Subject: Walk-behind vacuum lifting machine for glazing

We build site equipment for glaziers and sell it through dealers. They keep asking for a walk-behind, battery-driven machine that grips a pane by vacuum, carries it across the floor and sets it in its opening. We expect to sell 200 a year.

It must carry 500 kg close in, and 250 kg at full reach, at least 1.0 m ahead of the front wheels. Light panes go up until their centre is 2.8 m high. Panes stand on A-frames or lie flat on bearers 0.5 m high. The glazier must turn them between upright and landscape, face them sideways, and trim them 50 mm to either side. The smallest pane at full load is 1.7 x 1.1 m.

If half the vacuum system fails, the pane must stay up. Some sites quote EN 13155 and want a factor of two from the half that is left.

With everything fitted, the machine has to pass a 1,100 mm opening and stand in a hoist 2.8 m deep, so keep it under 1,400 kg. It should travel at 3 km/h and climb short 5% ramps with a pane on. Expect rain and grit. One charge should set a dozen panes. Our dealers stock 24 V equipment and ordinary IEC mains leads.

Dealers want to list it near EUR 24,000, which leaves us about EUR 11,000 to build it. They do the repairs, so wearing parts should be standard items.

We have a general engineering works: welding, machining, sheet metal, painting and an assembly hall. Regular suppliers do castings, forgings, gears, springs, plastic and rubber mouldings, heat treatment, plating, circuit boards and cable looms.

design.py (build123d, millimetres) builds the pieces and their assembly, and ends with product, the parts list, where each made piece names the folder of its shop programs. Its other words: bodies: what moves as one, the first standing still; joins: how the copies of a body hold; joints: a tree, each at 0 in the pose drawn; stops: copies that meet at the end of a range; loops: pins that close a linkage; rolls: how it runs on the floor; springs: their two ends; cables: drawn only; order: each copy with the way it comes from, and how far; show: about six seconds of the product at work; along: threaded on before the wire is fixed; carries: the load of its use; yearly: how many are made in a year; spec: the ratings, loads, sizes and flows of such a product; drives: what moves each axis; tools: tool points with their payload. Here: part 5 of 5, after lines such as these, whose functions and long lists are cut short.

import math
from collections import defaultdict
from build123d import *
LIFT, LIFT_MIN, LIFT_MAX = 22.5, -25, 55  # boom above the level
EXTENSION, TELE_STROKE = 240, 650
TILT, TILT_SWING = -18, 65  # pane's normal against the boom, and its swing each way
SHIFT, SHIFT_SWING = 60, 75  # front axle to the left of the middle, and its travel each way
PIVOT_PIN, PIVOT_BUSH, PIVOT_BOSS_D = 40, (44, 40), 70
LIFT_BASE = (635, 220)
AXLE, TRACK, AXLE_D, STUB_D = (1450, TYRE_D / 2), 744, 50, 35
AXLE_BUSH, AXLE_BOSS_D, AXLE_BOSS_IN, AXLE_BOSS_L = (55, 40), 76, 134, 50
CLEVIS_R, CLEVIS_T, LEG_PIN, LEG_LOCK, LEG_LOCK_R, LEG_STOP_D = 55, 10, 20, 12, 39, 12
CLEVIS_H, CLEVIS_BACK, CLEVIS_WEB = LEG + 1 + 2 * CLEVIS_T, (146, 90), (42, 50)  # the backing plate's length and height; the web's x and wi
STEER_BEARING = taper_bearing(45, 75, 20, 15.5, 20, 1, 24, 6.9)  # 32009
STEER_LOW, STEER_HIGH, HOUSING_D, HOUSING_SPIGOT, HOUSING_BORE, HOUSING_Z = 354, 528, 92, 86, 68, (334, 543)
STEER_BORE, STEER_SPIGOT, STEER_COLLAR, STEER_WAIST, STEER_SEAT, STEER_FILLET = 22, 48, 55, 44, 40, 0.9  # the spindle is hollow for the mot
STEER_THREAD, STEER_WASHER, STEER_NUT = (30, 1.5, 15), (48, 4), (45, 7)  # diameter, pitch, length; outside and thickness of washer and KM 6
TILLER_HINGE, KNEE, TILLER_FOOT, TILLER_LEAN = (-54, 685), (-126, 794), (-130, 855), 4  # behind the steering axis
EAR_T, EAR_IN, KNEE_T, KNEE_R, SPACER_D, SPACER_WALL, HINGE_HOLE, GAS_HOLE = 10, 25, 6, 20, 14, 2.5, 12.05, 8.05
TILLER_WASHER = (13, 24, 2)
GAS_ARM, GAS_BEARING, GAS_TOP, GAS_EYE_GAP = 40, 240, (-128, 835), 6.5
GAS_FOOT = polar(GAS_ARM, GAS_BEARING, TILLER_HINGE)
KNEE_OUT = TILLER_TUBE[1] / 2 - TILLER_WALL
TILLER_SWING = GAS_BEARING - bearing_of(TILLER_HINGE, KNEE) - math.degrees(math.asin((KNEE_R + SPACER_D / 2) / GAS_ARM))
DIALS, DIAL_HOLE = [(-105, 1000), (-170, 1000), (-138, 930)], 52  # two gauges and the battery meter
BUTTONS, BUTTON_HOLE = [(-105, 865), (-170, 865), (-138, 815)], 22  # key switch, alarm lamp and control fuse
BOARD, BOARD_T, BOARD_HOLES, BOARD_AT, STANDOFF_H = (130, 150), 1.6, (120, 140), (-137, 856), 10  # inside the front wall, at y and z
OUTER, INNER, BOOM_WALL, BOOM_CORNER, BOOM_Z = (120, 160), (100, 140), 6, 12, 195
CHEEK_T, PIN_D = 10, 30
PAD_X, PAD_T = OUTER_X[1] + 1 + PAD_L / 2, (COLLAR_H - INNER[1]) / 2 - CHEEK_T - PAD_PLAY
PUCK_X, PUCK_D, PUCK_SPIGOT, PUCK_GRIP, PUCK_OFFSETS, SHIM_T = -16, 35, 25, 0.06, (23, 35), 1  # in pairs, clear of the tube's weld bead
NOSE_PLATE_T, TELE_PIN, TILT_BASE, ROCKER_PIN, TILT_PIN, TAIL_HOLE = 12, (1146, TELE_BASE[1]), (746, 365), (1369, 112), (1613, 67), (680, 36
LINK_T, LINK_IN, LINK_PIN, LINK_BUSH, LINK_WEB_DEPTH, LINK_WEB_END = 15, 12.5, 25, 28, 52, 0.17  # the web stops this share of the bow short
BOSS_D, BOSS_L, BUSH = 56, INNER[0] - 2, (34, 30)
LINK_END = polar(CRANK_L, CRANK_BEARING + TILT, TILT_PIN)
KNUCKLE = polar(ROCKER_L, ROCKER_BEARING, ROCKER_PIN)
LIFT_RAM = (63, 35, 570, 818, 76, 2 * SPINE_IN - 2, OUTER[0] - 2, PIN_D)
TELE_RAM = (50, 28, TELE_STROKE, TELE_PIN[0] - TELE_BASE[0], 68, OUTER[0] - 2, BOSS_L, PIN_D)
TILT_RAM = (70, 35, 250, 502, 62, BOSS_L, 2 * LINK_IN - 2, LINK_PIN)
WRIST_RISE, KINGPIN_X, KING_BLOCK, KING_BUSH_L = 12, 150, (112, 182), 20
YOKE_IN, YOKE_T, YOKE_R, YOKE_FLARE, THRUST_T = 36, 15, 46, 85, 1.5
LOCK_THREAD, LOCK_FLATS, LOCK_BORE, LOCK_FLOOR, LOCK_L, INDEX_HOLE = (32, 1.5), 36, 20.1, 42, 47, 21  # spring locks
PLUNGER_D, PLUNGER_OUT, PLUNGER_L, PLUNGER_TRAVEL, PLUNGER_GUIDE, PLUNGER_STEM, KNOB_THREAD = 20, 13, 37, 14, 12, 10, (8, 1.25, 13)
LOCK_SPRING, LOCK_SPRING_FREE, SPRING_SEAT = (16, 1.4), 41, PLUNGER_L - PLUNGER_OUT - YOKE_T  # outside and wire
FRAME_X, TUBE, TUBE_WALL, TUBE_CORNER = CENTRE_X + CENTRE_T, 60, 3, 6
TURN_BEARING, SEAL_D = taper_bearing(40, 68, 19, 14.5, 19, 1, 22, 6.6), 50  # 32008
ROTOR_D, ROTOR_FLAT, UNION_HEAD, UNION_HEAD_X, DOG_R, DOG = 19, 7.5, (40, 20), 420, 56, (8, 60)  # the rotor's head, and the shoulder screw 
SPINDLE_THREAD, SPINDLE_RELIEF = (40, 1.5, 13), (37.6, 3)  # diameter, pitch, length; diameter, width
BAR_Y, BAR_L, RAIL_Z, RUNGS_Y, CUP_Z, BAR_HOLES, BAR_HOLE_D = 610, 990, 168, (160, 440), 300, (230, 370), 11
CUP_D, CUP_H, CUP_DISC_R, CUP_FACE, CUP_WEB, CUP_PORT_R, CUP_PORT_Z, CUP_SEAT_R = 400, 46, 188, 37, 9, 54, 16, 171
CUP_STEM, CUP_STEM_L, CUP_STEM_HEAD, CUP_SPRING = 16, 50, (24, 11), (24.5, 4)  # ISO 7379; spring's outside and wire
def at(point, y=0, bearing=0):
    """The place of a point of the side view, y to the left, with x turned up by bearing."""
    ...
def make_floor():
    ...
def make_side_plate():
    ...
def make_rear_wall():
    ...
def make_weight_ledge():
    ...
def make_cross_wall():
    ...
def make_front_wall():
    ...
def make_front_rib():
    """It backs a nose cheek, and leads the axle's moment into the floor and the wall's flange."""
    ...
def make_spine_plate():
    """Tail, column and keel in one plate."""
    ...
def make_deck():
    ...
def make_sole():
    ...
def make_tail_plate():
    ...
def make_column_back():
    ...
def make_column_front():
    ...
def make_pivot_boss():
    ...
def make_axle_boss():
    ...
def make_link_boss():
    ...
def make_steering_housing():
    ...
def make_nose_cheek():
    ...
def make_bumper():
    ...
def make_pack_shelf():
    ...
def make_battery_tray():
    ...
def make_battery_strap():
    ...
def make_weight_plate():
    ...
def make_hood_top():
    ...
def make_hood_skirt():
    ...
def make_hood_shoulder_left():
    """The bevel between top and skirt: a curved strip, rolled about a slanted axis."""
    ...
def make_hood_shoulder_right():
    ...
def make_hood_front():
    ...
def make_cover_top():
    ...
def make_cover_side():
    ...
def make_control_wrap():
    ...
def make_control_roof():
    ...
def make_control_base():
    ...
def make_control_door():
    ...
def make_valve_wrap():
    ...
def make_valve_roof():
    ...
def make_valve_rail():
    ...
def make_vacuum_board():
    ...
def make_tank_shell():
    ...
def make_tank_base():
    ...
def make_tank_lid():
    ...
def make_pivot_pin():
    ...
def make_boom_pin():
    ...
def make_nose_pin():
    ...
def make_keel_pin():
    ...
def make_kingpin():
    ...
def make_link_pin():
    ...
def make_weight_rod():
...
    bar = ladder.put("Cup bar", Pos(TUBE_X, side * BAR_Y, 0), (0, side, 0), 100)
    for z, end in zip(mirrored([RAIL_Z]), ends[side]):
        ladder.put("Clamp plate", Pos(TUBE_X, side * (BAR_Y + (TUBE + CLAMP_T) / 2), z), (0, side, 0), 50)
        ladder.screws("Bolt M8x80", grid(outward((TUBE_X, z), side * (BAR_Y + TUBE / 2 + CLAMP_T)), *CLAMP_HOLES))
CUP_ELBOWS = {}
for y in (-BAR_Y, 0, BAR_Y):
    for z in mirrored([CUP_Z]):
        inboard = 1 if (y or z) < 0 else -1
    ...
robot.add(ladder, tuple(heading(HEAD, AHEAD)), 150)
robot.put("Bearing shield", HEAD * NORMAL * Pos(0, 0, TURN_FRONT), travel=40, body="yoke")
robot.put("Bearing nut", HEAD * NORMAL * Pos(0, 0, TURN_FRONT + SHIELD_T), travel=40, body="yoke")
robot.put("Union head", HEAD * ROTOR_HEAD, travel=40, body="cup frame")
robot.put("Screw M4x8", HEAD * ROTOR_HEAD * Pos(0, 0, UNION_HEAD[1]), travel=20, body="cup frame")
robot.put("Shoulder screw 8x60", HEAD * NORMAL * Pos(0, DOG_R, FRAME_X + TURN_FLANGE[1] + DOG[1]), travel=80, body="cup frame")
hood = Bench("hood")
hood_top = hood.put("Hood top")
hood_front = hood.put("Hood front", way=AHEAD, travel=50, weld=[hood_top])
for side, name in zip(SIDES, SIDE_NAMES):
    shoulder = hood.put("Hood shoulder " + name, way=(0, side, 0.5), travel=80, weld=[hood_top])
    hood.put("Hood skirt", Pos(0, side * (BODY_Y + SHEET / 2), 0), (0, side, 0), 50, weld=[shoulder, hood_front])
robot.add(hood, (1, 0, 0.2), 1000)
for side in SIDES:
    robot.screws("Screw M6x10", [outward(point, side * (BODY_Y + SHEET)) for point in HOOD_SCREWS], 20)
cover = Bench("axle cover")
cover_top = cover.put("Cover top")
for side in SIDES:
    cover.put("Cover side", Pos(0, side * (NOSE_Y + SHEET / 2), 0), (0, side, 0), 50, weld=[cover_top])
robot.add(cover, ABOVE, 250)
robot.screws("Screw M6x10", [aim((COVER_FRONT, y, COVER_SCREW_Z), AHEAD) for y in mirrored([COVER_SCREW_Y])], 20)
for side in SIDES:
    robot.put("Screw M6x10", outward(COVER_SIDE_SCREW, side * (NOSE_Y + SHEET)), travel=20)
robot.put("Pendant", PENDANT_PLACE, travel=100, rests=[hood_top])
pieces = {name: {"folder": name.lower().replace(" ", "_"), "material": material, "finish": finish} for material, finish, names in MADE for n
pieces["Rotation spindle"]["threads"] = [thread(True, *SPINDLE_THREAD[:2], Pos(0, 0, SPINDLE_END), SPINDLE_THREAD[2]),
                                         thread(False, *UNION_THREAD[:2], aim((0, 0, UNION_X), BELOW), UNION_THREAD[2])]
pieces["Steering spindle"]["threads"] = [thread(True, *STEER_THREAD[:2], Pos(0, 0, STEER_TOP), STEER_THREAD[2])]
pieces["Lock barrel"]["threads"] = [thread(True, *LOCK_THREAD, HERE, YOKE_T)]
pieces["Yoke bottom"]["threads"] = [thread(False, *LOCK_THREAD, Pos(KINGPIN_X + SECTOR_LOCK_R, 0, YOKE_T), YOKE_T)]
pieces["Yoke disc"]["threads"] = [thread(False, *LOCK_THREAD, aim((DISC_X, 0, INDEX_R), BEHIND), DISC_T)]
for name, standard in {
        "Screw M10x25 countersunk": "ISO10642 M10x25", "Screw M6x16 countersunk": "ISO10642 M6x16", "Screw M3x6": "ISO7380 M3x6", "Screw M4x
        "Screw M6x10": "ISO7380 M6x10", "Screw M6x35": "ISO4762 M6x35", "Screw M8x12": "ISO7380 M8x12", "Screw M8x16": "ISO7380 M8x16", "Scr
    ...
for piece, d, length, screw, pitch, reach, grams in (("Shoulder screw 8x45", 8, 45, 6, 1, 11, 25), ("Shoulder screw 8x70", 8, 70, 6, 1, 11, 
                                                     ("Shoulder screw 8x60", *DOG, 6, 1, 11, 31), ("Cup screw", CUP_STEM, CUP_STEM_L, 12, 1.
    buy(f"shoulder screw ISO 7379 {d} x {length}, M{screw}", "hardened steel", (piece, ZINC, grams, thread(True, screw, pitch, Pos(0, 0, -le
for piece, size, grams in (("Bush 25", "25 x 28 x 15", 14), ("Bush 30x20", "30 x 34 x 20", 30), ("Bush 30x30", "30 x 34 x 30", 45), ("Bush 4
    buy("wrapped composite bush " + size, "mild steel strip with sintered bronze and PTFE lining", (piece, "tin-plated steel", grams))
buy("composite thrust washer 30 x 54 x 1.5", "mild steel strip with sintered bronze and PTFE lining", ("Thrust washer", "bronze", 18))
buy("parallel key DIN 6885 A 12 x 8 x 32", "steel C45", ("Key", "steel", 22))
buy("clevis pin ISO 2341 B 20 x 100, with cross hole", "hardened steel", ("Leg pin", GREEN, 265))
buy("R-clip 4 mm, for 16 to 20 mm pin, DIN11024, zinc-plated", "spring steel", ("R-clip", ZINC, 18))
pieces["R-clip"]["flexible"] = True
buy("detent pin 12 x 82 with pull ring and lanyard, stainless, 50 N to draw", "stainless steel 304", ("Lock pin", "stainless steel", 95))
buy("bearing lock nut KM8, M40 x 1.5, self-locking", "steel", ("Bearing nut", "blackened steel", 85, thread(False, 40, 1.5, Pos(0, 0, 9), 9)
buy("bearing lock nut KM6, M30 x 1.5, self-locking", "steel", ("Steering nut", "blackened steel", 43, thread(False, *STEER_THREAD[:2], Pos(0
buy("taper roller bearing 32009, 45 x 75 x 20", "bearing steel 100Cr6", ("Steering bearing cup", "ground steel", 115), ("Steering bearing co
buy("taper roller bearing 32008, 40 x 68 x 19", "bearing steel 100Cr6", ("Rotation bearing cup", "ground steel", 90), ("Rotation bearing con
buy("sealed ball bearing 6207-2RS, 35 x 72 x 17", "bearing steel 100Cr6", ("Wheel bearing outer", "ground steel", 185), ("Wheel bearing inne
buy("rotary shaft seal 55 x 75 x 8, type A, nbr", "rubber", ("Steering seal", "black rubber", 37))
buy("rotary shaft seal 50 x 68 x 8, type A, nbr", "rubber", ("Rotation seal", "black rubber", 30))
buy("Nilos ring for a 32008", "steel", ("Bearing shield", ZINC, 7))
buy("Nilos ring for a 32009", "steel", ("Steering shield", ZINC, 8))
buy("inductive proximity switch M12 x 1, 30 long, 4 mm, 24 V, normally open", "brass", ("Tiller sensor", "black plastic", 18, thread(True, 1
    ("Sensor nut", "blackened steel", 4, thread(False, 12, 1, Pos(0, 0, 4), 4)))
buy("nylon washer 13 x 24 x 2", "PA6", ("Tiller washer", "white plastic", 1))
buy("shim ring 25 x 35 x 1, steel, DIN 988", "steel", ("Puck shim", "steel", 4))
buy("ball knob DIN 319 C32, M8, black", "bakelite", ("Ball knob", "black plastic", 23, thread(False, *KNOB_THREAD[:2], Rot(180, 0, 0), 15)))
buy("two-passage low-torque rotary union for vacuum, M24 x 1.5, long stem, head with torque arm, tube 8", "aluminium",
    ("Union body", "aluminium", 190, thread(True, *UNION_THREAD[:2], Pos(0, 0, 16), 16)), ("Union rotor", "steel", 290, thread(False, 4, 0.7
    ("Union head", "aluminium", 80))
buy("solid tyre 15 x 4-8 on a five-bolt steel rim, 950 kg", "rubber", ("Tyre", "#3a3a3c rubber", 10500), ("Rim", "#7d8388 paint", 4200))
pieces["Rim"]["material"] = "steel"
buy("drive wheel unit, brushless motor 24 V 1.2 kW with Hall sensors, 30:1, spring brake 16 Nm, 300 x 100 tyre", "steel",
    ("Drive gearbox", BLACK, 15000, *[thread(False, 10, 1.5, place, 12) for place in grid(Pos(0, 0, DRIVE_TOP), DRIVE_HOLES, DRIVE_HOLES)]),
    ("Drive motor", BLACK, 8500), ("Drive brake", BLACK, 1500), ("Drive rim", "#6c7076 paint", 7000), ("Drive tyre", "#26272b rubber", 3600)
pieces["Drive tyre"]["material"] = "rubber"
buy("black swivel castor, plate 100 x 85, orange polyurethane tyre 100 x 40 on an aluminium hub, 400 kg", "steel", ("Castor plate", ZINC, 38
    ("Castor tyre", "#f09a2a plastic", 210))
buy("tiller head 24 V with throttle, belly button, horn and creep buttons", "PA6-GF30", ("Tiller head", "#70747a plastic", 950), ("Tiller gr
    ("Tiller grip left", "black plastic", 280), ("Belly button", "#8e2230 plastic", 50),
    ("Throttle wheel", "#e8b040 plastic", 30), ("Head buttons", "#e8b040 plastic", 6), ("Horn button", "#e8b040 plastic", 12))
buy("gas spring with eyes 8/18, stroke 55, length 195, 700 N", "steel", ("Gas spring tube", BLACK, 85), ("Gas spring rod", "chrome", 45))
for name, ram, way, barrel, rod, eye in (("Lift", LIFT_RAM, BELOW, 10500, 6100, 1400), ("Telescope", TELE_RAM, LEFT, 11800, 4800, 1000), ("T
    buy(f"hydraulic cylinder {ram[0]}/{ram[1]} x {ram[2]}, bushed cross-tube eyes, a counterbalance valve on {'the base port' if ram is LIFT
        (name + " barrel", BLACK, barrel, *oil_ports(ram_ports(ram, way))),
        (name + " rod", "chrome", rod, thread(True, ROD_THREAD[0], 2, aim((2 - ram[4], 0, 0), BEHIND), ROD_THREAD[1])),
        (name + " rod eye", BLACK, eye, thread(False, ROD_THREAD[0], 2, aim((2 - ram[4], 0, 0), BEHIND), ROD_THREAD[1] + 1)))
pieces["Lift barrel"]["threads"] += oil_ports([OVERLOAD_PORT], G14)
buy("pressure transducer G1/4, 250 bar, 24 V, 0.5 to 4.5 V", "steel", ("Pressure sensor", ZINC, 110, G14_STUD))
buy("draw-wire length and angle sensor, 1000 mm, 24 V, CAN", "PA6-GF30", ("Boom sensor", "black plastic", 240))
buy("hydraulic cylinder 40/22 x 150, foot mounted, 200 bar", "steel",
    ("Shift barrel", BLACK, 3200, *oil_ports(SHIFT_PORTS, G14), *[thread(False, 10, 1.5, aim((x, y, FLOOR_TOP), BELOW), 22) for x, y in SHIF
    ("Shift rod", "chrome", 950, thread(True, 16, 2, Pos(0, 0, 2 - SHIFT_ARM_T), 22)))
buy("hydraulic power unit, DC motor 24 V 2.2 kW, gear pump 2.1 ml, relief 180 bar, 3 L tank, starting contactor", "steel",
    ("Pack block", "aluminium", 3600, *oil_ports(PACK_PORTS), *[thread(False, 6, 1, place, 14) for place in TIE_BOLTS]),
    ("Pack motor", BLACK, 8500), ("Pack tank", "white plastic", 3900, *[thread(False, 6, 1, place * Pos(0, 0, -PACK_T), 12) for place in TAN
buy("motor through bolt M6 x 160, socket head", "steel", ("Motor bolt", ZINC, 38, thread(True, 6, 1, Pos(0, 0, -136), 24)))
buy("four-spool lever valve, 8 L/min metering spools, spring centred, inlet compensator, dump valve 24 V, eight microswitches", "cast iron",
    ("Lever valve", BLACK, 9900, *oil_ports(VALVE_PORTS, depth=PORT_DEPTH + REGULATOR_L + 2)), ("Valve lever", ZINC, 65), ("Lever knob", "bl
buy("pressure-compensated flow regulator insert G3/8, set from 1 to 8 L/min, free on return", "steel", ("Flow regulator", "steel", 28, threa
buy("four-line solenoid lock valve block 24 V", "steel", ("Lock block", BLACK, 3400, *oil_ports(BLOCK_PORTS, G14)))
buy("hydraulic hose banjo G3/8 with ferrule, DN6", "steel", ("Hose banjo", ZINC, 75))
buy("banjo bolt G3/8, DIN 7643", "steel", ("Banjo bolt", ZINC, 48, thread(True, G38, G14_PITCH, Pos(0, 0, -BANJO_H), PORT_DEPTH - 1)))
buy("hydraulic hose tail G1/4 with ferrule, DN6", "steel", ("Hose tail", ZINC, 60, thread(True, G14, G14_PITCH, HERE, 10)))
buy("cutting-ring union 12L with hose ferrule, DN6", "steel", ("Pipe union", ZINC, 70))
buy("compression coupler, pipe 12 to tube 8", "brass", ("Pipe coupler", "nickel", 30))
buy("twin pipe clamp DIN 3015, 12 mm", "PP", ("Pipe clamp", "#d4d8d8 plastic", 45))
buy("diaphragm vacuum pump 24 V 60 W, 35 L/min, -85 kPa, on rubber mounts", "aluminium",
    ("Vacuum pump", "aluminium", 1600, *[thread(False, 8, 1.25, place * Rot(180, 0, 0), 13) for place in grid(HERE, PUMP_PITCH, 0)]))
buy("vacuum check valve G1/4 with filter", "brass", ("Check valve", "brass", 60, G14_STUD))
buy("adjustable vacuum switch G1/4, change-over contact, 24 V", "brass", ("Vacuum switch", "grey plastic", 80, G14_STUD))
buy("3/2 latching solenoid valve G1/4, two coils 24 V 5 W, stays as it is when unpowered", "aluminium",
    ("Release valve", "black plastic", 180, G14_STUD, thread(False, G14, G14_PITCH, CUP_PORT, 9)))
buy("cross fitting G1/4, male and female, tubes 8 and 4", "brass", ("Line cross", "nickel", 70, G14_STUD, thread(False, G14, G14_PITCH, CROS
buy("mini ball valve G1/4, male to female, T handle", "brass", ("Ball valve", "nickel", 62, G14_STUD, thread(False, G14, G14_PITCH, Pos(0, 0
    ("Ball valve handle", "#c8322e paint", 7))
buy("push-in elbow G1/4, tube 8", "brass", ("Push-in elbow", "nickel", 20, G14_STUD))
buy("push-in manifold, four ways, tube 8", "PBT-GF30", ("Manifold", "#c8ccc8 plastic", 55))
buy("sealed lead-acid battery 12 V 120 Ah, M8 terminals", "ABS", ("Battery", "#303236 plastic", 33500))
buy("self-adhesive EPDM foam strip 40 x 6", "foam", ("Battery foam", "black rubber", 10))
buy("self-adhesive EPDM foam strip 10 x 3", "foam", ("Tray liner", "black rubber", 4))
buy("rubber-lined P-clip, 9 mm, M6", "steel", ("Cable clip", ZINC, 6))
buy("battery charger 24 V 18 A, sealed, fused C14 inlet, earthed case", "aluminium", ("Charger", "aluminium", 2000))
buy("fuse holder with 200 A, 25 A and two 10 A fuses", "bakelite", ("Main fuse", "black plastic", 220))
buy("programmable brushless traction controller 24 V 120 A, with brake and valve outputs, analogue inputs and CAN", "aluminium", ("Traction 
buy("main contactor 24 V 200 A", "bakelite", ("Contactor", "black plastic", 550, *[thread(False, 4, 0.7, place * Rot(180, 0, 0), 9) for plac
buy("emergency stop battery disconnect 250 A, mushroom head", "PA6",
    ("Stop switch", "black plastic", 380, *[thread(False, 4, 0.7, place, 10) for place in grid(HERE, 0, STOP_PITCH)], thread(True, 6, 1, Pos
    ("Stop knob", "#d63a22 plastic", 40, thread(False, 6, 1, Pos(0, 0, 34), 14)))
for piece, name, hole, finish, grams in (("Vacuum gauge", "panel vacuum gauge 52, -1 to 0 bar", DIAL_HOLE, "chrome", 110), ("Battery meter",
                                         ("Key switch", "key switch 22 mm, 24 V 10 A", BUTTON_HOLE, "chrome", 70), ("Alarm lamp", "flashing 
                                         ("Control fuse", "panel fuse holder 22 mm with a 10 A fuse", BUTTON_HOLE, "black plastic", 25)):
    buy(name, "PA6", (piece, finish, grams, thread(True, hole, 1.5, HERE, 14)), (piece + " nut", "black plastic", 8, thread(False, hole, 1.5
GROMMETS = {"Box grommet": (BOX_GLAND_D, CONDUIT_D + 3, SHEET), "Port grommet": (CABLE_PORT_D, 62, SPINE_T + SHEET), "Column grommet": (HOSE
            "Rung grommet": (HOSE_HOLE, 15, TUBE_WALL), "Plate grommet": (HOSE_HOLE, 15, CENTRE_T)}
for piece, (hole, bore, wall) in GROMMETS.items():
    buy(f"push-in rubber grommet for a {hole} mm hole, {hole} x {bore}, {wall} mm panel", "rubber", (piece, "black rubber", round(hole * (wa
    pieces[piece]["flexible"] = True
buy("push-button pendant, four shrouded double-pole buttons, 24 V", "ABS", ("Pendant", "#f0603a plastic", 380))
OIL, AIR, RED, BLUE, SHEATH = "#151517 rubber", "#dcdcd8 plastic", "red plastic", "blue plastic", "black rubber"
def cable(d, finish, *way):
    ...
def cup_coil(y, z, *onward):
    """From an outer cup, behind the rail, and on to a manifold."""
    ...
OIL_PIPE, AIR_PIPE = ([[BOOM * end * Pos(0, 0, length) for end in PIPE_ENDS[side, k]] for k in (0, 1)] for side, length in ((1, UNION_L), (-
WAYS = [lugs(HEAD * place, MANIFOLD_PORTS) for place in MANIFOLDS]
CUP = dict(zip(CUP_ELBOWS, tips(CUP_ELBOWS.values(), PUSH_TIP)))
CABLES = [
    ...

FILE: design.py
    cup_coil(BAR_Y, CUP_Z, (368, 530, 43), (424, 544, 22), (431, 131, -20), (428, 46, -64), (WAYS[0][1], 48)),
    cup_coil(-BAR_Y, -CUP_Z, (363, -546, -16), (419, -534, -29), (423, -129, -25), (421, -42, -76), (WAYS[1][1], 40)),
    cable(8, AIR, "cup frame", (CUP[0, CUP_Z], 45), (304, -52, 215), (298, -58, 114), (424, -64, 118), (423, 48, 67), (447, 104, -49), (WAYS[1][0], 45)),
    cable(8, AIR, "cup frame", (CUP[0, -CUP_Z], 45), (302, 58, -214), (293, 61, -114), (422, 60, -118), (WAYS[0][0], 38)),
]


def hinge(name, on, moves, place, axis=ABOVE, **more):
    return {"name": name, "type": "hinge", "on": on, "moves": moves, "at": spot(place), "axis": heading(place, axis), **more}

def slide(name, on, moves, place, axis, low, high, **more):
    return {**hinge(name, on, moves, place, axis, range=[round(low, 2), round(high, 2)], **more), "type": "slide"}


def loop(first, second, place):
    return {"between": [first, second], "at": spot(place), "axis": list(LEFT)}


def ram_slide(name, place, ram, length):
    return slide(name + " stroke", name + " barrel", name + " rod", place * Pos(length, 0, 0), AHEAD, ram[3] - length, ram[3] + ram[2] - length)


joints = [
    slide("side shift", "frame", "axle", across(AXLE), ABOVE, -SHIFT_SWING - SHIFT, SHIFT_SWING - SHIFT),
    *[hinge(name + " wheel", "axle", name + " wheel", Pos(place.position), LEFT) for name, place in zip(SIDE_NAMES, WHEELS)],
    hinge("steer", "frame", "steering", STEER * Pos(0, 0, (STEER_LOW + STEER_HIGH) / 2), range=[-90, 90], holds_by="hand"),
    hinge("drive", "steering", "drive wheel", STEER * DRIVE_AXLE),
    hinge("tiller", "steering", "tiller", STEER * at(TILLER_HINGE), RIGHT, range=[0, round(TILLER_SWING, 1)], holds_by=["Gas spring tube-1", "Gas spring rod-1"]),
    hinge("gas spring foot", "steering", "gas spring tube", STEER * at(GAS_FOOT), RIGHT),
    slide("gas spring stroke", "gas spring tube", "gas spring rod", STEER * at(GAS_TOP, 0, GAS), AHEAD, -52, 2.5),
    hinge("lift", "frame", "boom", BOOM, RIGHT, range=[LIFT_MIN - LIFT, LIFT_MAX - LIFT]),
    hinge("lift foot", "frame", "lift barrel", LIFT_BARREL, RIGHT),
    ram_slide("lift", LIFT_BARREL, LIFT_RAM, math.dist(LIFT_BASE, LIFT_TOP)),
    slide("telescope", "boom", "inner boom", BOOM * at((PAD_X, BOOM_Z)), AHEAD, -EXTENSION, TELE_STROKE - EXTENSION),
    hinge("tilt", "inner boom", "wrist", WRIST, RIGHT, range=[-TILT_SWING, TILT_SWING]),
    hinge("rocker", "inner boom", "rocker", rocker.frame, RIGHT),
    hinge("knuckle", "rocker", "link", link.frame, RIGHT),
    hinge("tilt foot", "inner boom", "tilt barrel", TILT_BARREL, RIGHT),
    ram_slide("tilt", TILT_BARREL, TILT_RAM, math.dist(TILT_BASE, KNUCKLE)),
    hinge("side turn", "wrist", "yoke", HEAD * Pos(KINGPIN_X, 0, 0), range=[-90, 90], after={"side lock": PLUNGER_TRAVEL}, holds_by=["Lock plunger-1", "Sector-1"]),
    hinge("rotation", "yoke", "cup frame", HEAD * Pos(TUBE_X, 0, 0), AHEAD, after={"rotation lock": PLUNGER_TRAVEL}, holds_by=["Lock plunger-2", "Centre plate-1"]),
    *[slide(name, "yoke", name, place, ABOVE, 0, PLUNGER_TRAVEL) for name, place in LOCKS.items()],
    *[hinge(f"lever {k + 1}", "frame", f"lever {k + 1}", place, AHEAD, range=[-15, 15], holds_by=["Lever valve-1", f"Valve lever-{k + 1}"]) for k, place in enumerate(LEVERS)],  # spring centred
]
stops = [{"joint": "steer", "at": end, "between": ["Steering plate-1", "Stop pin-1"]} for end in (-90, 90)]
stops += [{"joint": "side turn", "at": end, "between": ["Sector-1", "Stop pin-2"]} for end in (-90, 90)]
stops += [{"joint": "tiller", "at": end, "between": ["Tiller knee-1", "Stop boss-1"]} for end in (0, round(TILLER_SWING, 1))]
stops += [{"joint": name, "at": end, "between": [f"{piece}-{k}", f"Lock barrel-{k}"]} for k, name in enumerate(LOCKS, 1) for end, piece in ((0, "Ball knob"), (PLUNGER_TRAVEL, "Lock plunger"))]
for k, (side, name, place, castor) in enumerate(zip(SIDES, SIDE_NAMES, LEGS, CASTORS), 1):
    joints += [slide(name + " lock pin", "frame", name + " lock pin", place * Pos(-LEG_LOCK_R, 0, 0), ABOVE, 0, CLEVIS_H + 20, loose=True),
               hinge(name + " leg", "frame", name + " leg", place, (0, 0, -side), range=[0, 90], holds_by=[f"Lock pin-{k}", f"Leg-{k}"]),
               hinge(name + " castor", name + " leg", name + " castor", castor, after={name + " leg": 90}),
               hinge(name + " roller", name + " castor", name + " roller", castor * Pos(*CASTOR_AXLE), LEFT)]
    stops += [{"joint": name + " leg", "at": 0, "between": [f"Castor pad-{k}", f"Side plate-{k}"]}, {"joint": name + " leg", "at": 90, "between": [f"Leg-{k}", f"Leg stop-{k}"]}]


def placed(name, shape):
    return [place * shape for place in PLACES[name]]


if __name__ == "__main__":
    assembly = Compound(children=[
        *placed("Spine plate", make_spine_plate()),  # Spine plate
        *placed("Sole", make_sole()),  # Sole
        *placed("Stop pin", make_stop_pin()),  # Stop pin
        *placed("Steering housing", make_steering_housing()),  # Steering housing
        *placed("Deck", make_deck()),  # Deck
        *placed("Tail plate", make_tail_plate()),  # Tail plate
        *placed("Column back", make_column_back()),  # Column back
        *placed("Column front", make_column_front()),  # Column front
        *placed("Pivot boss", make_pivot_boss()),  # Pivot boss
        *placed("Floor", make_floor()),  # Floor
        *placed("Cross wall", make_cross_wall()),  # Cross wall
        *placed("Pack shelf", make_pack_shelf()),  # Pack shelf
        *placed("Rear wall", make_rear_wall()),  # Rear wall
        *placed("Battery tray", make_battery_tray()),  # Battery tray
        *placed("Side plate", make_side_plate()),  # Side plate
        *placed("Weight ledge", make_weight_ledge()),  # Weight ledge
        *placed("Front wall", make_front_wall()),  # Front wall
        *placed("Front rib", make_front_rib()),  # Front rib
        *placed("Nose cheek", make_nose_cheek()),  # Nose cheek
        *placed("Bumper", make_bumper()),  # Bumper
        *placed("Axle boss", make_axle_boss()),  # Axle boss
        *placed("Clevis plate", make_clevis_plate()),  # Clevis plate
        *placed("Clevis back", make_clevis_back()),  # Clevis back
        *placed("Clevis web", make_clevis_web()),  # Clevis web
        *placed("Leg stop", make_leg_stop()),  # Leg stop
        *placed("Bush 40", make_bush(PIVOT_PIN, *PIVOT_BUSH)),  # Bush 40
        *placed("Bush 50", make_bush(AXLE_D, *AXLE_BUSH)),  # Bush 50
        *placed("Column grommet", make_grommet(*GROMMETS["Column grommet"])),  # Column grommet
        *placed("Shift barrel", make_shift_barrel()),  # Shift barrel
        *placed("Shift rod", make_shift_rod()),  # Shift rod
        *placed("Screw M10x25", make_screw("ISO4762", 10, 25)),  # Screw M10x25
        *placed("Hose tail", make_hose_tail()),  # Hose tail
        *placed("Shift sleeve", make_shift_sleeve()),  # Shift sleeve
        *placed("Shift arm", make_shift_arm()),  # Shift arm
        *placed("Shift gusset", make_shift_gusset()),  # Shift gusset
        *placed("Nut M16", make_nut(16)),  # Nut M16
        *placed("Axle", make_axle()),  # Axle
        *placed("Bolt M10x90", make_screw("ISO4017", 10, 90)),  # Bolt M10x90
        *placed("Nut M10", make_nut(10)),  # Nut M10
        *placed("Wheel hub", make_wheel_hub()),  # Wheel hub
        *placed("Hub star", make_hub_star()),  # Hub star
        *placed("Wheel bearing outer", make_ball_ring(inner=False)),  # Wheel bearing outer
        *placed("Wheel bearing inner", make_ball_ring(inner=True)),  # Wheel bearing inner
        *placed("Wheel spacer", make_wheel_spacer()),  # Wheel spacer
        *placed("Rim", make_rim()),  # Rim
        *placed("Tyre", make_tyre()),  # Tyre
        *placed("Bolt M12x20", make_screw("ISO4017", 12, 20)),  # Bolt M12x20
        *placed("End washer", make_end_washer()),  # End washer
        *placed("Screw M10x25 countersunk", make_screw("ISO10642", 10, 25)),  # Screw M10x25 countersunk
        *placed("Steering bearing cup", make_taper_cup(STEER_BEARING)),  # Steering bearing cup
        *placed("Steering bearing cone", make_taper_cone(STEER_BEARING)),  # Steering bearing cone
        *placed("Steering seal", make_shaft_seal(STEER_COLLAR, STEER_BEARING[1])),  # Steering seal
        *placed("Steering shield", make_bearing_shield(STEER_BEARING)),  # Steering shield
        *placed("Steering spacer", make_steering_spacer()),  # Steering spacer
        *placed("Steering washer", make_steering_washer()),  # Steering washer
        *placed("Steering nut", make_bearing_nut(STEER_THREAD[0], *STEER_NUT)),  # Steering nut
        *placed("Steering plate", make_steering_plate()),  # Steering plate
        *placed("Steering spindle", make_steering_spindle()),  # Steering spindle
        *placed("Drive gearbox", make_drive_gearbox()),  # Drive gearbox
        *placed("Drive cover", make_drive_cover()),  # Drive cover
        *placed("Drive motor", make_drive_motor()),  # Drive motor
        *placed("Drive brake", make_drive_brake()),  # Drive brake
        *placed("Drive rim", make_drive_rim()),  # Drive rim
        *placed("Drive tyre", make_drive_tyre()),  # Drive tyre
        *placed("Key", make_key()),  # Key
        *placed("Tiller hub", make_tiller_hub()),  # Tiller hub
        *placed("Tiller ear", make_tiller_ear()),  # Tiller ear
        *placed("Stop boss", make_stop_boss()),  # Stop boss
        *placed("Tiller tube", make_tiller_tube()),  # Tiller tube
        *placed("Tiller knee", make_tiller_knee()),  # Tiller knee
        *placed("Tiller head", make_tiller_head()),  # Tiller head
        *placed("Tiller grip", make_tiller_grip()),  # Tiller grip
        *placed("Tiller grip left", make_tiller_grip_left()),  # Tiller grip left
        *placed("Belly button", make_belly_button()),  # Belly button
        *placed("Throttle wheel", make_throttle_wheel()),  # Throttle wheel
        *placed("Head buttons", make_head_buttons()),  # Head buttons
        *placed("Horn button", make_horn_button()),  # Horn button
        *placed("Bolt M8x50", make_screw("ISO4017", 8, 50)),  # Bolt M8x50
        *placed("Nut M8", make_nut(8)),  # Nut M8
        *placed("Gas spring tube", make_gas_spring_tube()),  # Gas spring tube
        *placed("Gas spring rod", make_gas_spring_rod()),  # Gas spring rod
        *placed("Eye spacer", make_eye_spacer()),  # Eye spacer
        *placed("Shoulder screw 8x45", make_shoulder_screw(8, 2 * KNEE_OUT, 6, 11, (13, 5.5))),  # Shoulder screw 8x45
        *placed("Nut M6", make_nut(6)),  # Nut M6
        *placed("Tiller washer", make_ring(*TILLER_WASHER)),  # Tiller washer
        *placed("Shoulder screw 12x70", make_shoulder_screw(12, 2 * (EAR_IN + EAR_T), 10, 16, (18, 9))),  # Shoulder screw 12x70
        *placed("Shoulder screw 8x70", make_shoulder_screw(8, 2 * (EAR_IN + EAR_T), 6, 11, (13, 5.5))),  # Shoulder screw 8x70
        *placed("Tiller sensor", make_tiller_sensor()),  # Tiller sensor
        *placed("Sensor nut", make_sensor_nut()),  # Sensor nut
        *placed("Weight rod", make_weight_rod()),  # Weight rod
        *placed("Weight plate", make_weight_plate()),  # Weight plate
        *placed("Leg", make_leg()),  # Leg
        *placed("Leg sleeve", make_leg_sleeve()),  # Leg sleeve
        *placed("Castor pad", make_castor_pad()),  # Castor pad
        *placed("Castor plate", make_castor_plate()),  # Castor plate
        *placed("Castor fork", make_castor_fork()),  # Castor fork
        *placed("Castor hub", make_castor_hub()),  # Castor hub
        *placed("Castor tyre", make_castor_tyre()),  # Castor tyre
        *placed("Screw M8x16", make_screw("ISO7380", 8, 16)),  # Screw M8x16
        *placed("Leg pin", make_leg_pin()),  # Leg pin
        *placed("R-clip", make_r_clip()),  # R-clip
        *placed("Lock pin", make_lock_pin()),  # Lock pin
        *placed("Lift barrel", make_barrel(LIFT_RAM, BELOW, OVERLOAD_PORT)),  # Lift barrel
        *placed("Lift rod", make_rod(LIFT_RAM)),  # Lift rod
        *placed("Lift rod eye", make_rod_eye(LIFT_RAM)),  # Lift rod eye
        *placed("Keel pin", make_keel_pin()),  # Keel pin
        *placed("Hose banjo", make_hose_banjo()),  # Hose banjo
        *placed("Banjo bolt", make_banjo_bolt()),  # Banjo bolt
        *placed("Pressure sensor", make_port_part(26, 56)),  # Pressure sensor
        *placed("Pack block", make_pack_block()),  # Pack block
        *placed("Pack motor", make_pack_motor()),  # Pack motor
        *placed("Pack tank", make_pack_tank()),  # Pack tank
        *placed("Motor bolt", make_screw("ISO4762", 6, 160)),  # Motor bolt
        *placed("Screw M6x80", make_screw("ISO4762", 6, 80)),  # Screw M6x80
        *placed("Charger", make_charger()),  # Charger
        *placed("Screw M6x10", make_screw("ISO7380", 6, 10)),  # Screw M6x10

        *placed("Main fuse", make_main_fuse()),  # Main fuse
        *placed("Tray liner", make_tray_liner()),  # Tray liner
        *placed("Battery", make_battery()),  # Battery
        *placed("Battery strap", make_battery_strap()),  # Battery strap
        *placed("Battery foam", make_battery_foam()),  # Battery foam
        *placed("Vacuum pump", make_vacuum_pump()),  # Vacuum pump
        *placed("Tank base", make_tank_base()),  # Tank base
        *placed("Tank shell", make_tank_shell()),  # Tank shell
        *placed("Tank lid", make_tank_lid()),  # Tank lid
        *placed("Vacuum switch", make_port_part(26, 56)),  # Vacuum switch
        *placed("Check valve", make_port_part(17, 42)),  # Check valve
        *placed("Release valve", make_release_valve()),  # Release valve
        *placed("Line cross", make_line_cross()),  # Line cross
        *placed("Valve wrap", make_valve_wrap()),  # Valve wrap
        *placed("Valve roof", make_valve_roof()),  # Valve roof
        *placed("Valve rail", make_valve_rail()),  # Valve rail
        *placed("Screw M8x12", make_screw("ISO7380", 8, 12)),  # Screw M8x12
        *placed("Lever valve", make_lever_valve()),  # Lever valve
        *placed("Flow regulator", make_flow_regulator()),  # Flow regulator
        *placed("Valve lever", make_valve_lever()),  # Valve lever
        *placed("Screw M8x100", make_screw("ISO4762", 8, 100)),  # Screw M8x100
        *placed("Lever knob", make_lever_knob()),  # Lever knob
        *placed("Lock block", make_lock_block()),  # Lock block
        *placed("Screw M8x60", make_screw("ISO4762", 8, 60)),  # Screw M8x60
        *placed("Control wrap", make_control_wrap()),  # Control wrap
        *placed("Clinch nut", make_clinch_nut()),  # Clinch nut
        *placed("Control roof", make_control_roof()),  # Control roof
        *placed("Control base", make_control_base()),  # Control base
        *placed("Box grommet", make_grommet(*GROMMETS["Box grommet"])),  # Box grommet
        *placed("Vacuum gauge", make_panel_part(DIAL_HOLE, 60, 7, 36)),  # Vacuum gauge
        *placed("Vacuum gauge nut", make_ring(DIAL_HOLE, 61, 6)),  # Vacuum gauge nut
        *placed("Battery meter", make_panel_part(DIAL_HOLE, 58, 5, 36)),  # Battery meter
        *placed("Battery meter nut", make_ring(DIAL_HOLE, 61, 6)),  # Battery meter nut
        *placed("Key switch", make_panel_part(BUTTON_HOLE, 29, 12, 40)),  # Key switch
        *placed("Key switch nut", make_ring(BUTTON_HOLE, 29, 6)),  # Key switch nut
        *placed("Alarm lamp", make_panel_part(BUTTON_HOLE, 29, 14, 40)),  # Alarm lamp
        *placed("Alarm lamp nut", make_ring(BUTTON_HOLE, 29, 6)),  # Alarm lamp nut
        *placed("Control fuse", make_panel_part(BUTTON_HOLE, 29, 10, 40)),  # Control fuse
        *placed("Control fuse nut", make_ring(BUTTON_HOLE, 29, 6)),  # Control fuse nut
        *placed("Stop switch", make_stop_switch()),  # Stop switch
        *placed("Screw M4x8", make_screw("ISO7380", 4, 8)),  # Screw M4x8
        *placed("Stop knob", make_stop_knob()),  # Stop knob
        *placed("Port grommet", make_grommet(*GROMMETS["Port grommet"])),  # Port grommet
        *placed("Traction controller", make_controller()),  # Traction controller
        *placed("Contactor", make_contactor()),  # Contactor
        *placed("Control door", make_control_door()),  # Control door
        *placed("Standoff", make_ring(3, 4.2, STANDOFF_H)),  # Standoff
        *placed("Vacuum board", make_vacuum_board()),  # Vacuum board
        *placed("Screw M3x6", make_screw("ISO7380", 3, 6)),  # Screw M3x6
        *placed("Cable clip", make_cable_clip()),  # Cable clip
        *placed("Outer boom", make_outer_boom()),  # Outer boom
        *placed("Boom cap", make_boom_cap()),  # Boom cap
        *placed("Boom cheek", make_boom_cheek()),  # Boom cheek
        *placed("Lift lug", make_lift_lug()),  # Lift lug
        *placed("Collar cheek", make_collar_cheek()),  # Collar cheek
        *placed("Sling bar", make_sling_bar()),  # Sling bar
        *placed("Collar strap", make_collar_strap()),  # Collar strap
        *placed("Adjusting strap", make_adjusting_strap()),  # Adjusting strap
        *placed("Inner boom", make_inner_boom()),  # Inner boom
        *placed("Nose cap", make_nose_cap()),  # Nose cap
        *placed("Nose plate", make_nose_plate()),  # Nose plate
        *placed("Nose web", make_nose_web()),  # Nose web
        *placed("Tail puck", make_tail_puck()),  # Tail puck
        *placed("Puck shim", make_ring(PUCK_SPIGOT + 0.15, PUCK_D, SHIM_T)),  # Puck shim
        *placed("Wire bar", make_wire_bar()),  # Wire bar
        *placed("Set screw M10x12", make_screw("ISO4026", 10, 12)),  # Set screw M10x12
        *placed("Boom sensor", make_boom_sensor()),  # Boom sensor
        *placed("Mouth pad", make_mouth_pad()),  # Mouth pad
        *placed("Washer M10", make_ring(10.5, 20, 2)),  # Washer M10
        *placed("Bolt M10x160", make_screw("ISO4017", 10, 160)),  # Bolt M10x160
        *placed("Telescope barrel", make_barrel(TELE_RAM, LEFT)),  # Telescope barrel
        *placed("Telescope rod", make_rod(TELE_RAM)),  # Telescope rod
        *placed("Telescope rod eye", make_rod_eye(TELE_RAM)),  # Telescope rod eye
        *placed("Boom pin", make_boom_pin()),  # Boom pin
        *placed("Nose pin", make_nose_pin()),  # Nose pin
        *placed("Pipe clamp", make_pipe_clamp()),  # Pipe clamp
        *placed("Screw M6x35", make_screw("ISO4762", 6, 35)),  # Screw M6x35
        *placed("Boom pipe", make_boom_pipe()),  # Boom pipe
        *placed("Pipe coupler", make_pipe_coupler()),  # Pipe coupler
        *placed("Pipe union", make_pipe_union()),  # Pipe union
        *placed("Pivot pin", make_pivot_pin()),  # Pivot pin
        *placed("Tilt barrel", make_barrel(TILT_RAM, ABOVE)),  # Tilt barrel
        *placed("Tilt rod", make_rod(TILT_RAM)),  # Tilt rod
        *placed("Tilt rod eye", make_rod_eye(TILT_RAM)),  # Tilt rod eye
        *placed("Link boss", make_link_boss()),  # Link boss
        *placed("Rocker plate", make_rocker_plate()),  # Rocker plate
        *placed("Bush 30x30", make_bush(PIN_D, *BUSH)),  # Bush 30x30
        *placed("Wrist cheek", make_wrist_cheek()),  # Wrist cheek
        *placed("King block", make_king_block()),  # King block
        *placed("Sector", make_sector()),  # Sector
        *placed("Bush 30x20", make_bush(PIN_D, BUSH[0], KING_BUSH_L)),  # Bush 30x20
        *placed("Link web", make_link_web()),  # Link web
        *placed("Link plate", make_link_plate()),  # Link plate
        *placed("Bush 25", make_bush(LINK_PIN, LINK_BUSH, LINK_T)),  # Bush 25
        *placed("Link pin", make_link_pin()),  # Link pin
        *placed("Link washer", make_link_washer()),  # Link washer
        *placed("Screw M6x16 countersunk", make_screw("ISO10642", 6, 16)),  # Screw M6x16 countersunk
        *placed("Yoke disc", make_yoke_disc()),  # Yoke disc
        *placed("Rotation spindle", make_rotation_spindle()),  # Rotation spindle
        *placed("Yoke top", make_yoke_top()),  # Yoke top
        *placed("Yoke bottom", make_yoke_bottom()),  # Yoke bottom
        *placed("Union body", make_union_body()),  # Union body
        *placed("Union rotor", make_union_rotor()),  # Union rotor
        *placed("Thrust washer", make_ring(PIN_D + 0.2, 54, THRUST_T)),  # Thrust washer
        *placed("Kingpin", make_kingpin()),  # Kingpin
        *placed("Lock barrel", make_lock_barrel()),  # Lock barrel
        *placed("Lock spring", make_lock_spring()),  # Lock spring
        *placed("Lock plunger", make_lock_plunger()),  # Lock plunger
        *placed("Ball knob", make_ball_knob()),  # Ball knob
        *placed("Rail", make_rail()),  # Rail
        *placed("Rung", make_rung()),  # Rung
        *placed("Centre plate", make_centre_plate()),  # Centre plate
        *placed("Cup stub", make_cup_stub()),  # Cup stub
        *placed("Rail end", make_rail_end()),  # Rail end
        *placed("Rung grommet", make_grommet(*GROMMETS["Rung grommet"])),  # Rung grommet
        *placed("Plate grommet", make_grommet(*GROMMETS["Plate grommet"])),  # Plate grommet
        *placed("Rotation hub", make_rotation_hub()),  # Rotation hub
        *placed("Screw M12x25", make_screw("ISO4762", 12, 25)),  # Screw M12x25
        *placed("Rotation bearing cup", make_taper_cup(TURN_BEARING)),  # Rotation bearing cup
        *placed("Rotation bearing cone", make_taper_cone(TURN_BEARING)),  # Rotation bearing cone
        *placed("Rotation seal", make_shaft_seal(SEAL_D, TURN_BEARING[1])),  # Rotation seal
        *placed("Manifold", make_manifold()),  # Manifold
        *placed("Screw M4x30", make_screw("ISO4762", 4, 30)),  # Screw M4x30
        *placed("Cup bar", make_cup_bar()),  # Cup bar
        *placed("Clamp plate", make_clamp_plate()),  # Clamp plate
        *placed("Bolt M8x80", make_screw("ISO4017", 8, 80)),  # Bolt M8x80
        *placed("Cup disc", make_cup_disc()),  # Cup disc
        *placed("Cup lip", make_cup_lip()),  # Cup lip
        *placed("Cup tread", make_cup_tread()),  # Cup tread
        *placed("Cup guide", make_cup_guide()),  # Cup guide
        *placed("Ball valve", make_ball_valve()),  # Ball valve
        *placed("Ball valve handle", make_ball_valve_handle()),  # Ball valve handle
        *placed("Push-in elbow", make_push_elbow()),  # Push-in elbow
        *placed("Cup spring", make_cup_spring()),  # Cup spring
        *placed("Cup screw", make_shoulder_screw(CUP_STEM, CUP_STEM_L, 12, 18, CUP_STEM_HEAD)),  # Cup screw
        *placed("Bearing shield", make_bearing_shield(TURN_BEARING)),  # Bearing shield
        *placed("Bearing nut", make_bearing_nut(SPINDLE_THREAD[0], 58, 9)),  # Bearing nut
        *placed("Union head", make_union_head()),  # Union head
        *placed("Shoulder screw 8x60", make_shoulder_screw(*DOG, 6, 11, (13, 5.5))),  # Shoulder screw 8x60
        *placed("Hood top", make_hood_top()),  # Hood top
        *placed("Hood front", make_hood_front()),  # Hood front
        *placed("Hood shoulder right", make_hood_shoulder_right()),  # Hood shoulder right
        *placed("Hood skirt", make_hood_skirt()),  # Hood skirt
        *placed("Hood shoulder left", make_hood_shoulder_left()),  # Hood shoulder left
        *placed("Cover top", make_cover_top()),  # Cover top
        *placed("Cover side", make_cover_side()),  # Cover side
        *placed("Pendant", make_pendant()),  # Pendant
    ])

product = {
    "name": "Vacuum glazing robot, 500 kg",
    "yearly": 200,
    "pieces": pieces,

    "bodies": dict(BODIES),
    "joins": JOINS,
    "joints": joints,
    "stops": stops,
    "springs": [{"copy": f"Lock spring-{k}", "from": [name, spot(place, (0, 0, SPRING_SEAT))], "to": ["yoke", spot(place, (0, 0, LOCK_FLOOR))]} for k, (name, place) in enumerate(LOCKS.items(), 1)],
    "loops": [loop("lift rod", "boom", at(LIFT_TOP)), loop("link", "wrist", SLIDE * at(LINK_END)), loop("tilt rod", "rocker", SLIDE * at(KNUCKLE)),
              loop("gas spring rod", "tiller", STEER * at(GAS_TOP))],
    "rolls": {"along": list(AHEAD), "wheels": [["drive", "Drive tyre-1"], ["right wheel", "Tyre-1"], ["left wheel", "Tyre-2"]], "driven_by": "drive"},
    # The cylinders are rated at 160 bar (1.9 kW at the pump) and peak at the relief valve's 180: lift pushing, the others pulling.
    # The side shift's port reliefs hold it to 140 bar pulling and 100 bar pushing
    # The speeds are set by the flow regulators, in L/min to the base and to the gland: lift 5.5 and 3.8, telescope 4.7 and 3.2, tilt 4 and 3, side shift 2.3 and 1.6
    # A cylinder's brakes are its counterbalance valves
    "drives": [{"joint": "drive", "by": ["Drive gearbox-1", "Drive rim-1"], "rated": 135, "peak": 320, "speed": 370, "brake": True},
               {"joint": "side shift", "by": ["Shift barrel-1", "Shift rod-1"], "rated": 12270, "peak": 12270, "speed": 30},
               {"joint": "lift", "by": ["Lift barrel-1", "Lift rod-1"], "rated": 21000, "peak": 23600, "speed": 4, "brake": True},
               {"joint": "telescope", "by": ["Telescope barrel-1", "Telescope rod-1"], "rated": 21500, "peak": 24200, "speed": 40, "brake": True},
               {"joint": "tilt", "by": ["Tilt barrel-1", "Tilt rod-1"], "rated": 5700, "peak": 6410, "speed": 8, "brake": True}],
    "tools": [{"on": "Centre plate-1", "at": spot(HEAD, (FRAME_X + TUBE + CUP_H, 0, 0)), "payload_kg": 500}],
    "carries": [{"on": [f"Cup disc-{k}" for k in range(1, 7)], "newtons": 4900}],
    "cables": CABLES,
    "order": robot.steps,
    "show": [{"move": {"lift": -20, "telescope": -EXTENSION, "tilt": 16}, "seconds": 1.2},
             {"move": {"drive": 150, "side shift": -SHIFT}, "seconds": 1},
             {"move": {"lift": 28, "telescope": TELE_STROKE - EXTENSION, "tilt": -32}, "seconds": 1.6},
             {"move": {"side lock": PLUNGER_TRAVEL, "rotation lock": PLUNGER_TRAVEL}, "seconds": 0.3},
             {"move": {"rotation": 90, "side turn": 30, "tiller": 35, "steer": 30}, "seconds": 1.2},
             {"move": {"side lock": 0, "rotation lock": 0}, "seconds": 0.3},
             {"move": {"tilt": 50}, "seconds": 1}],
    "spec": {"grams": 1148000, "volts": 24, "watts": 3500,
             "flows": [{"of": "hydraulic oil", "bar": 180, "in": spot(OIL_PIPE[0][0], (0, 0, -3)), "out": spot(OIL_PIPE[0][1], (0, 0, -3)), "bore": 5},
                       {"of": "vacuum", "bar": 0.7, "in": spot(CUP_ELBOWS[0, CUP_Z], (0, 0, CUP_PORT_Z - CUP_FACE - BALL_VALVE_L + 3)), "out": spot(CUP[0, CUP_Z], (0, 0, -3)), "bore": 5}]},
}
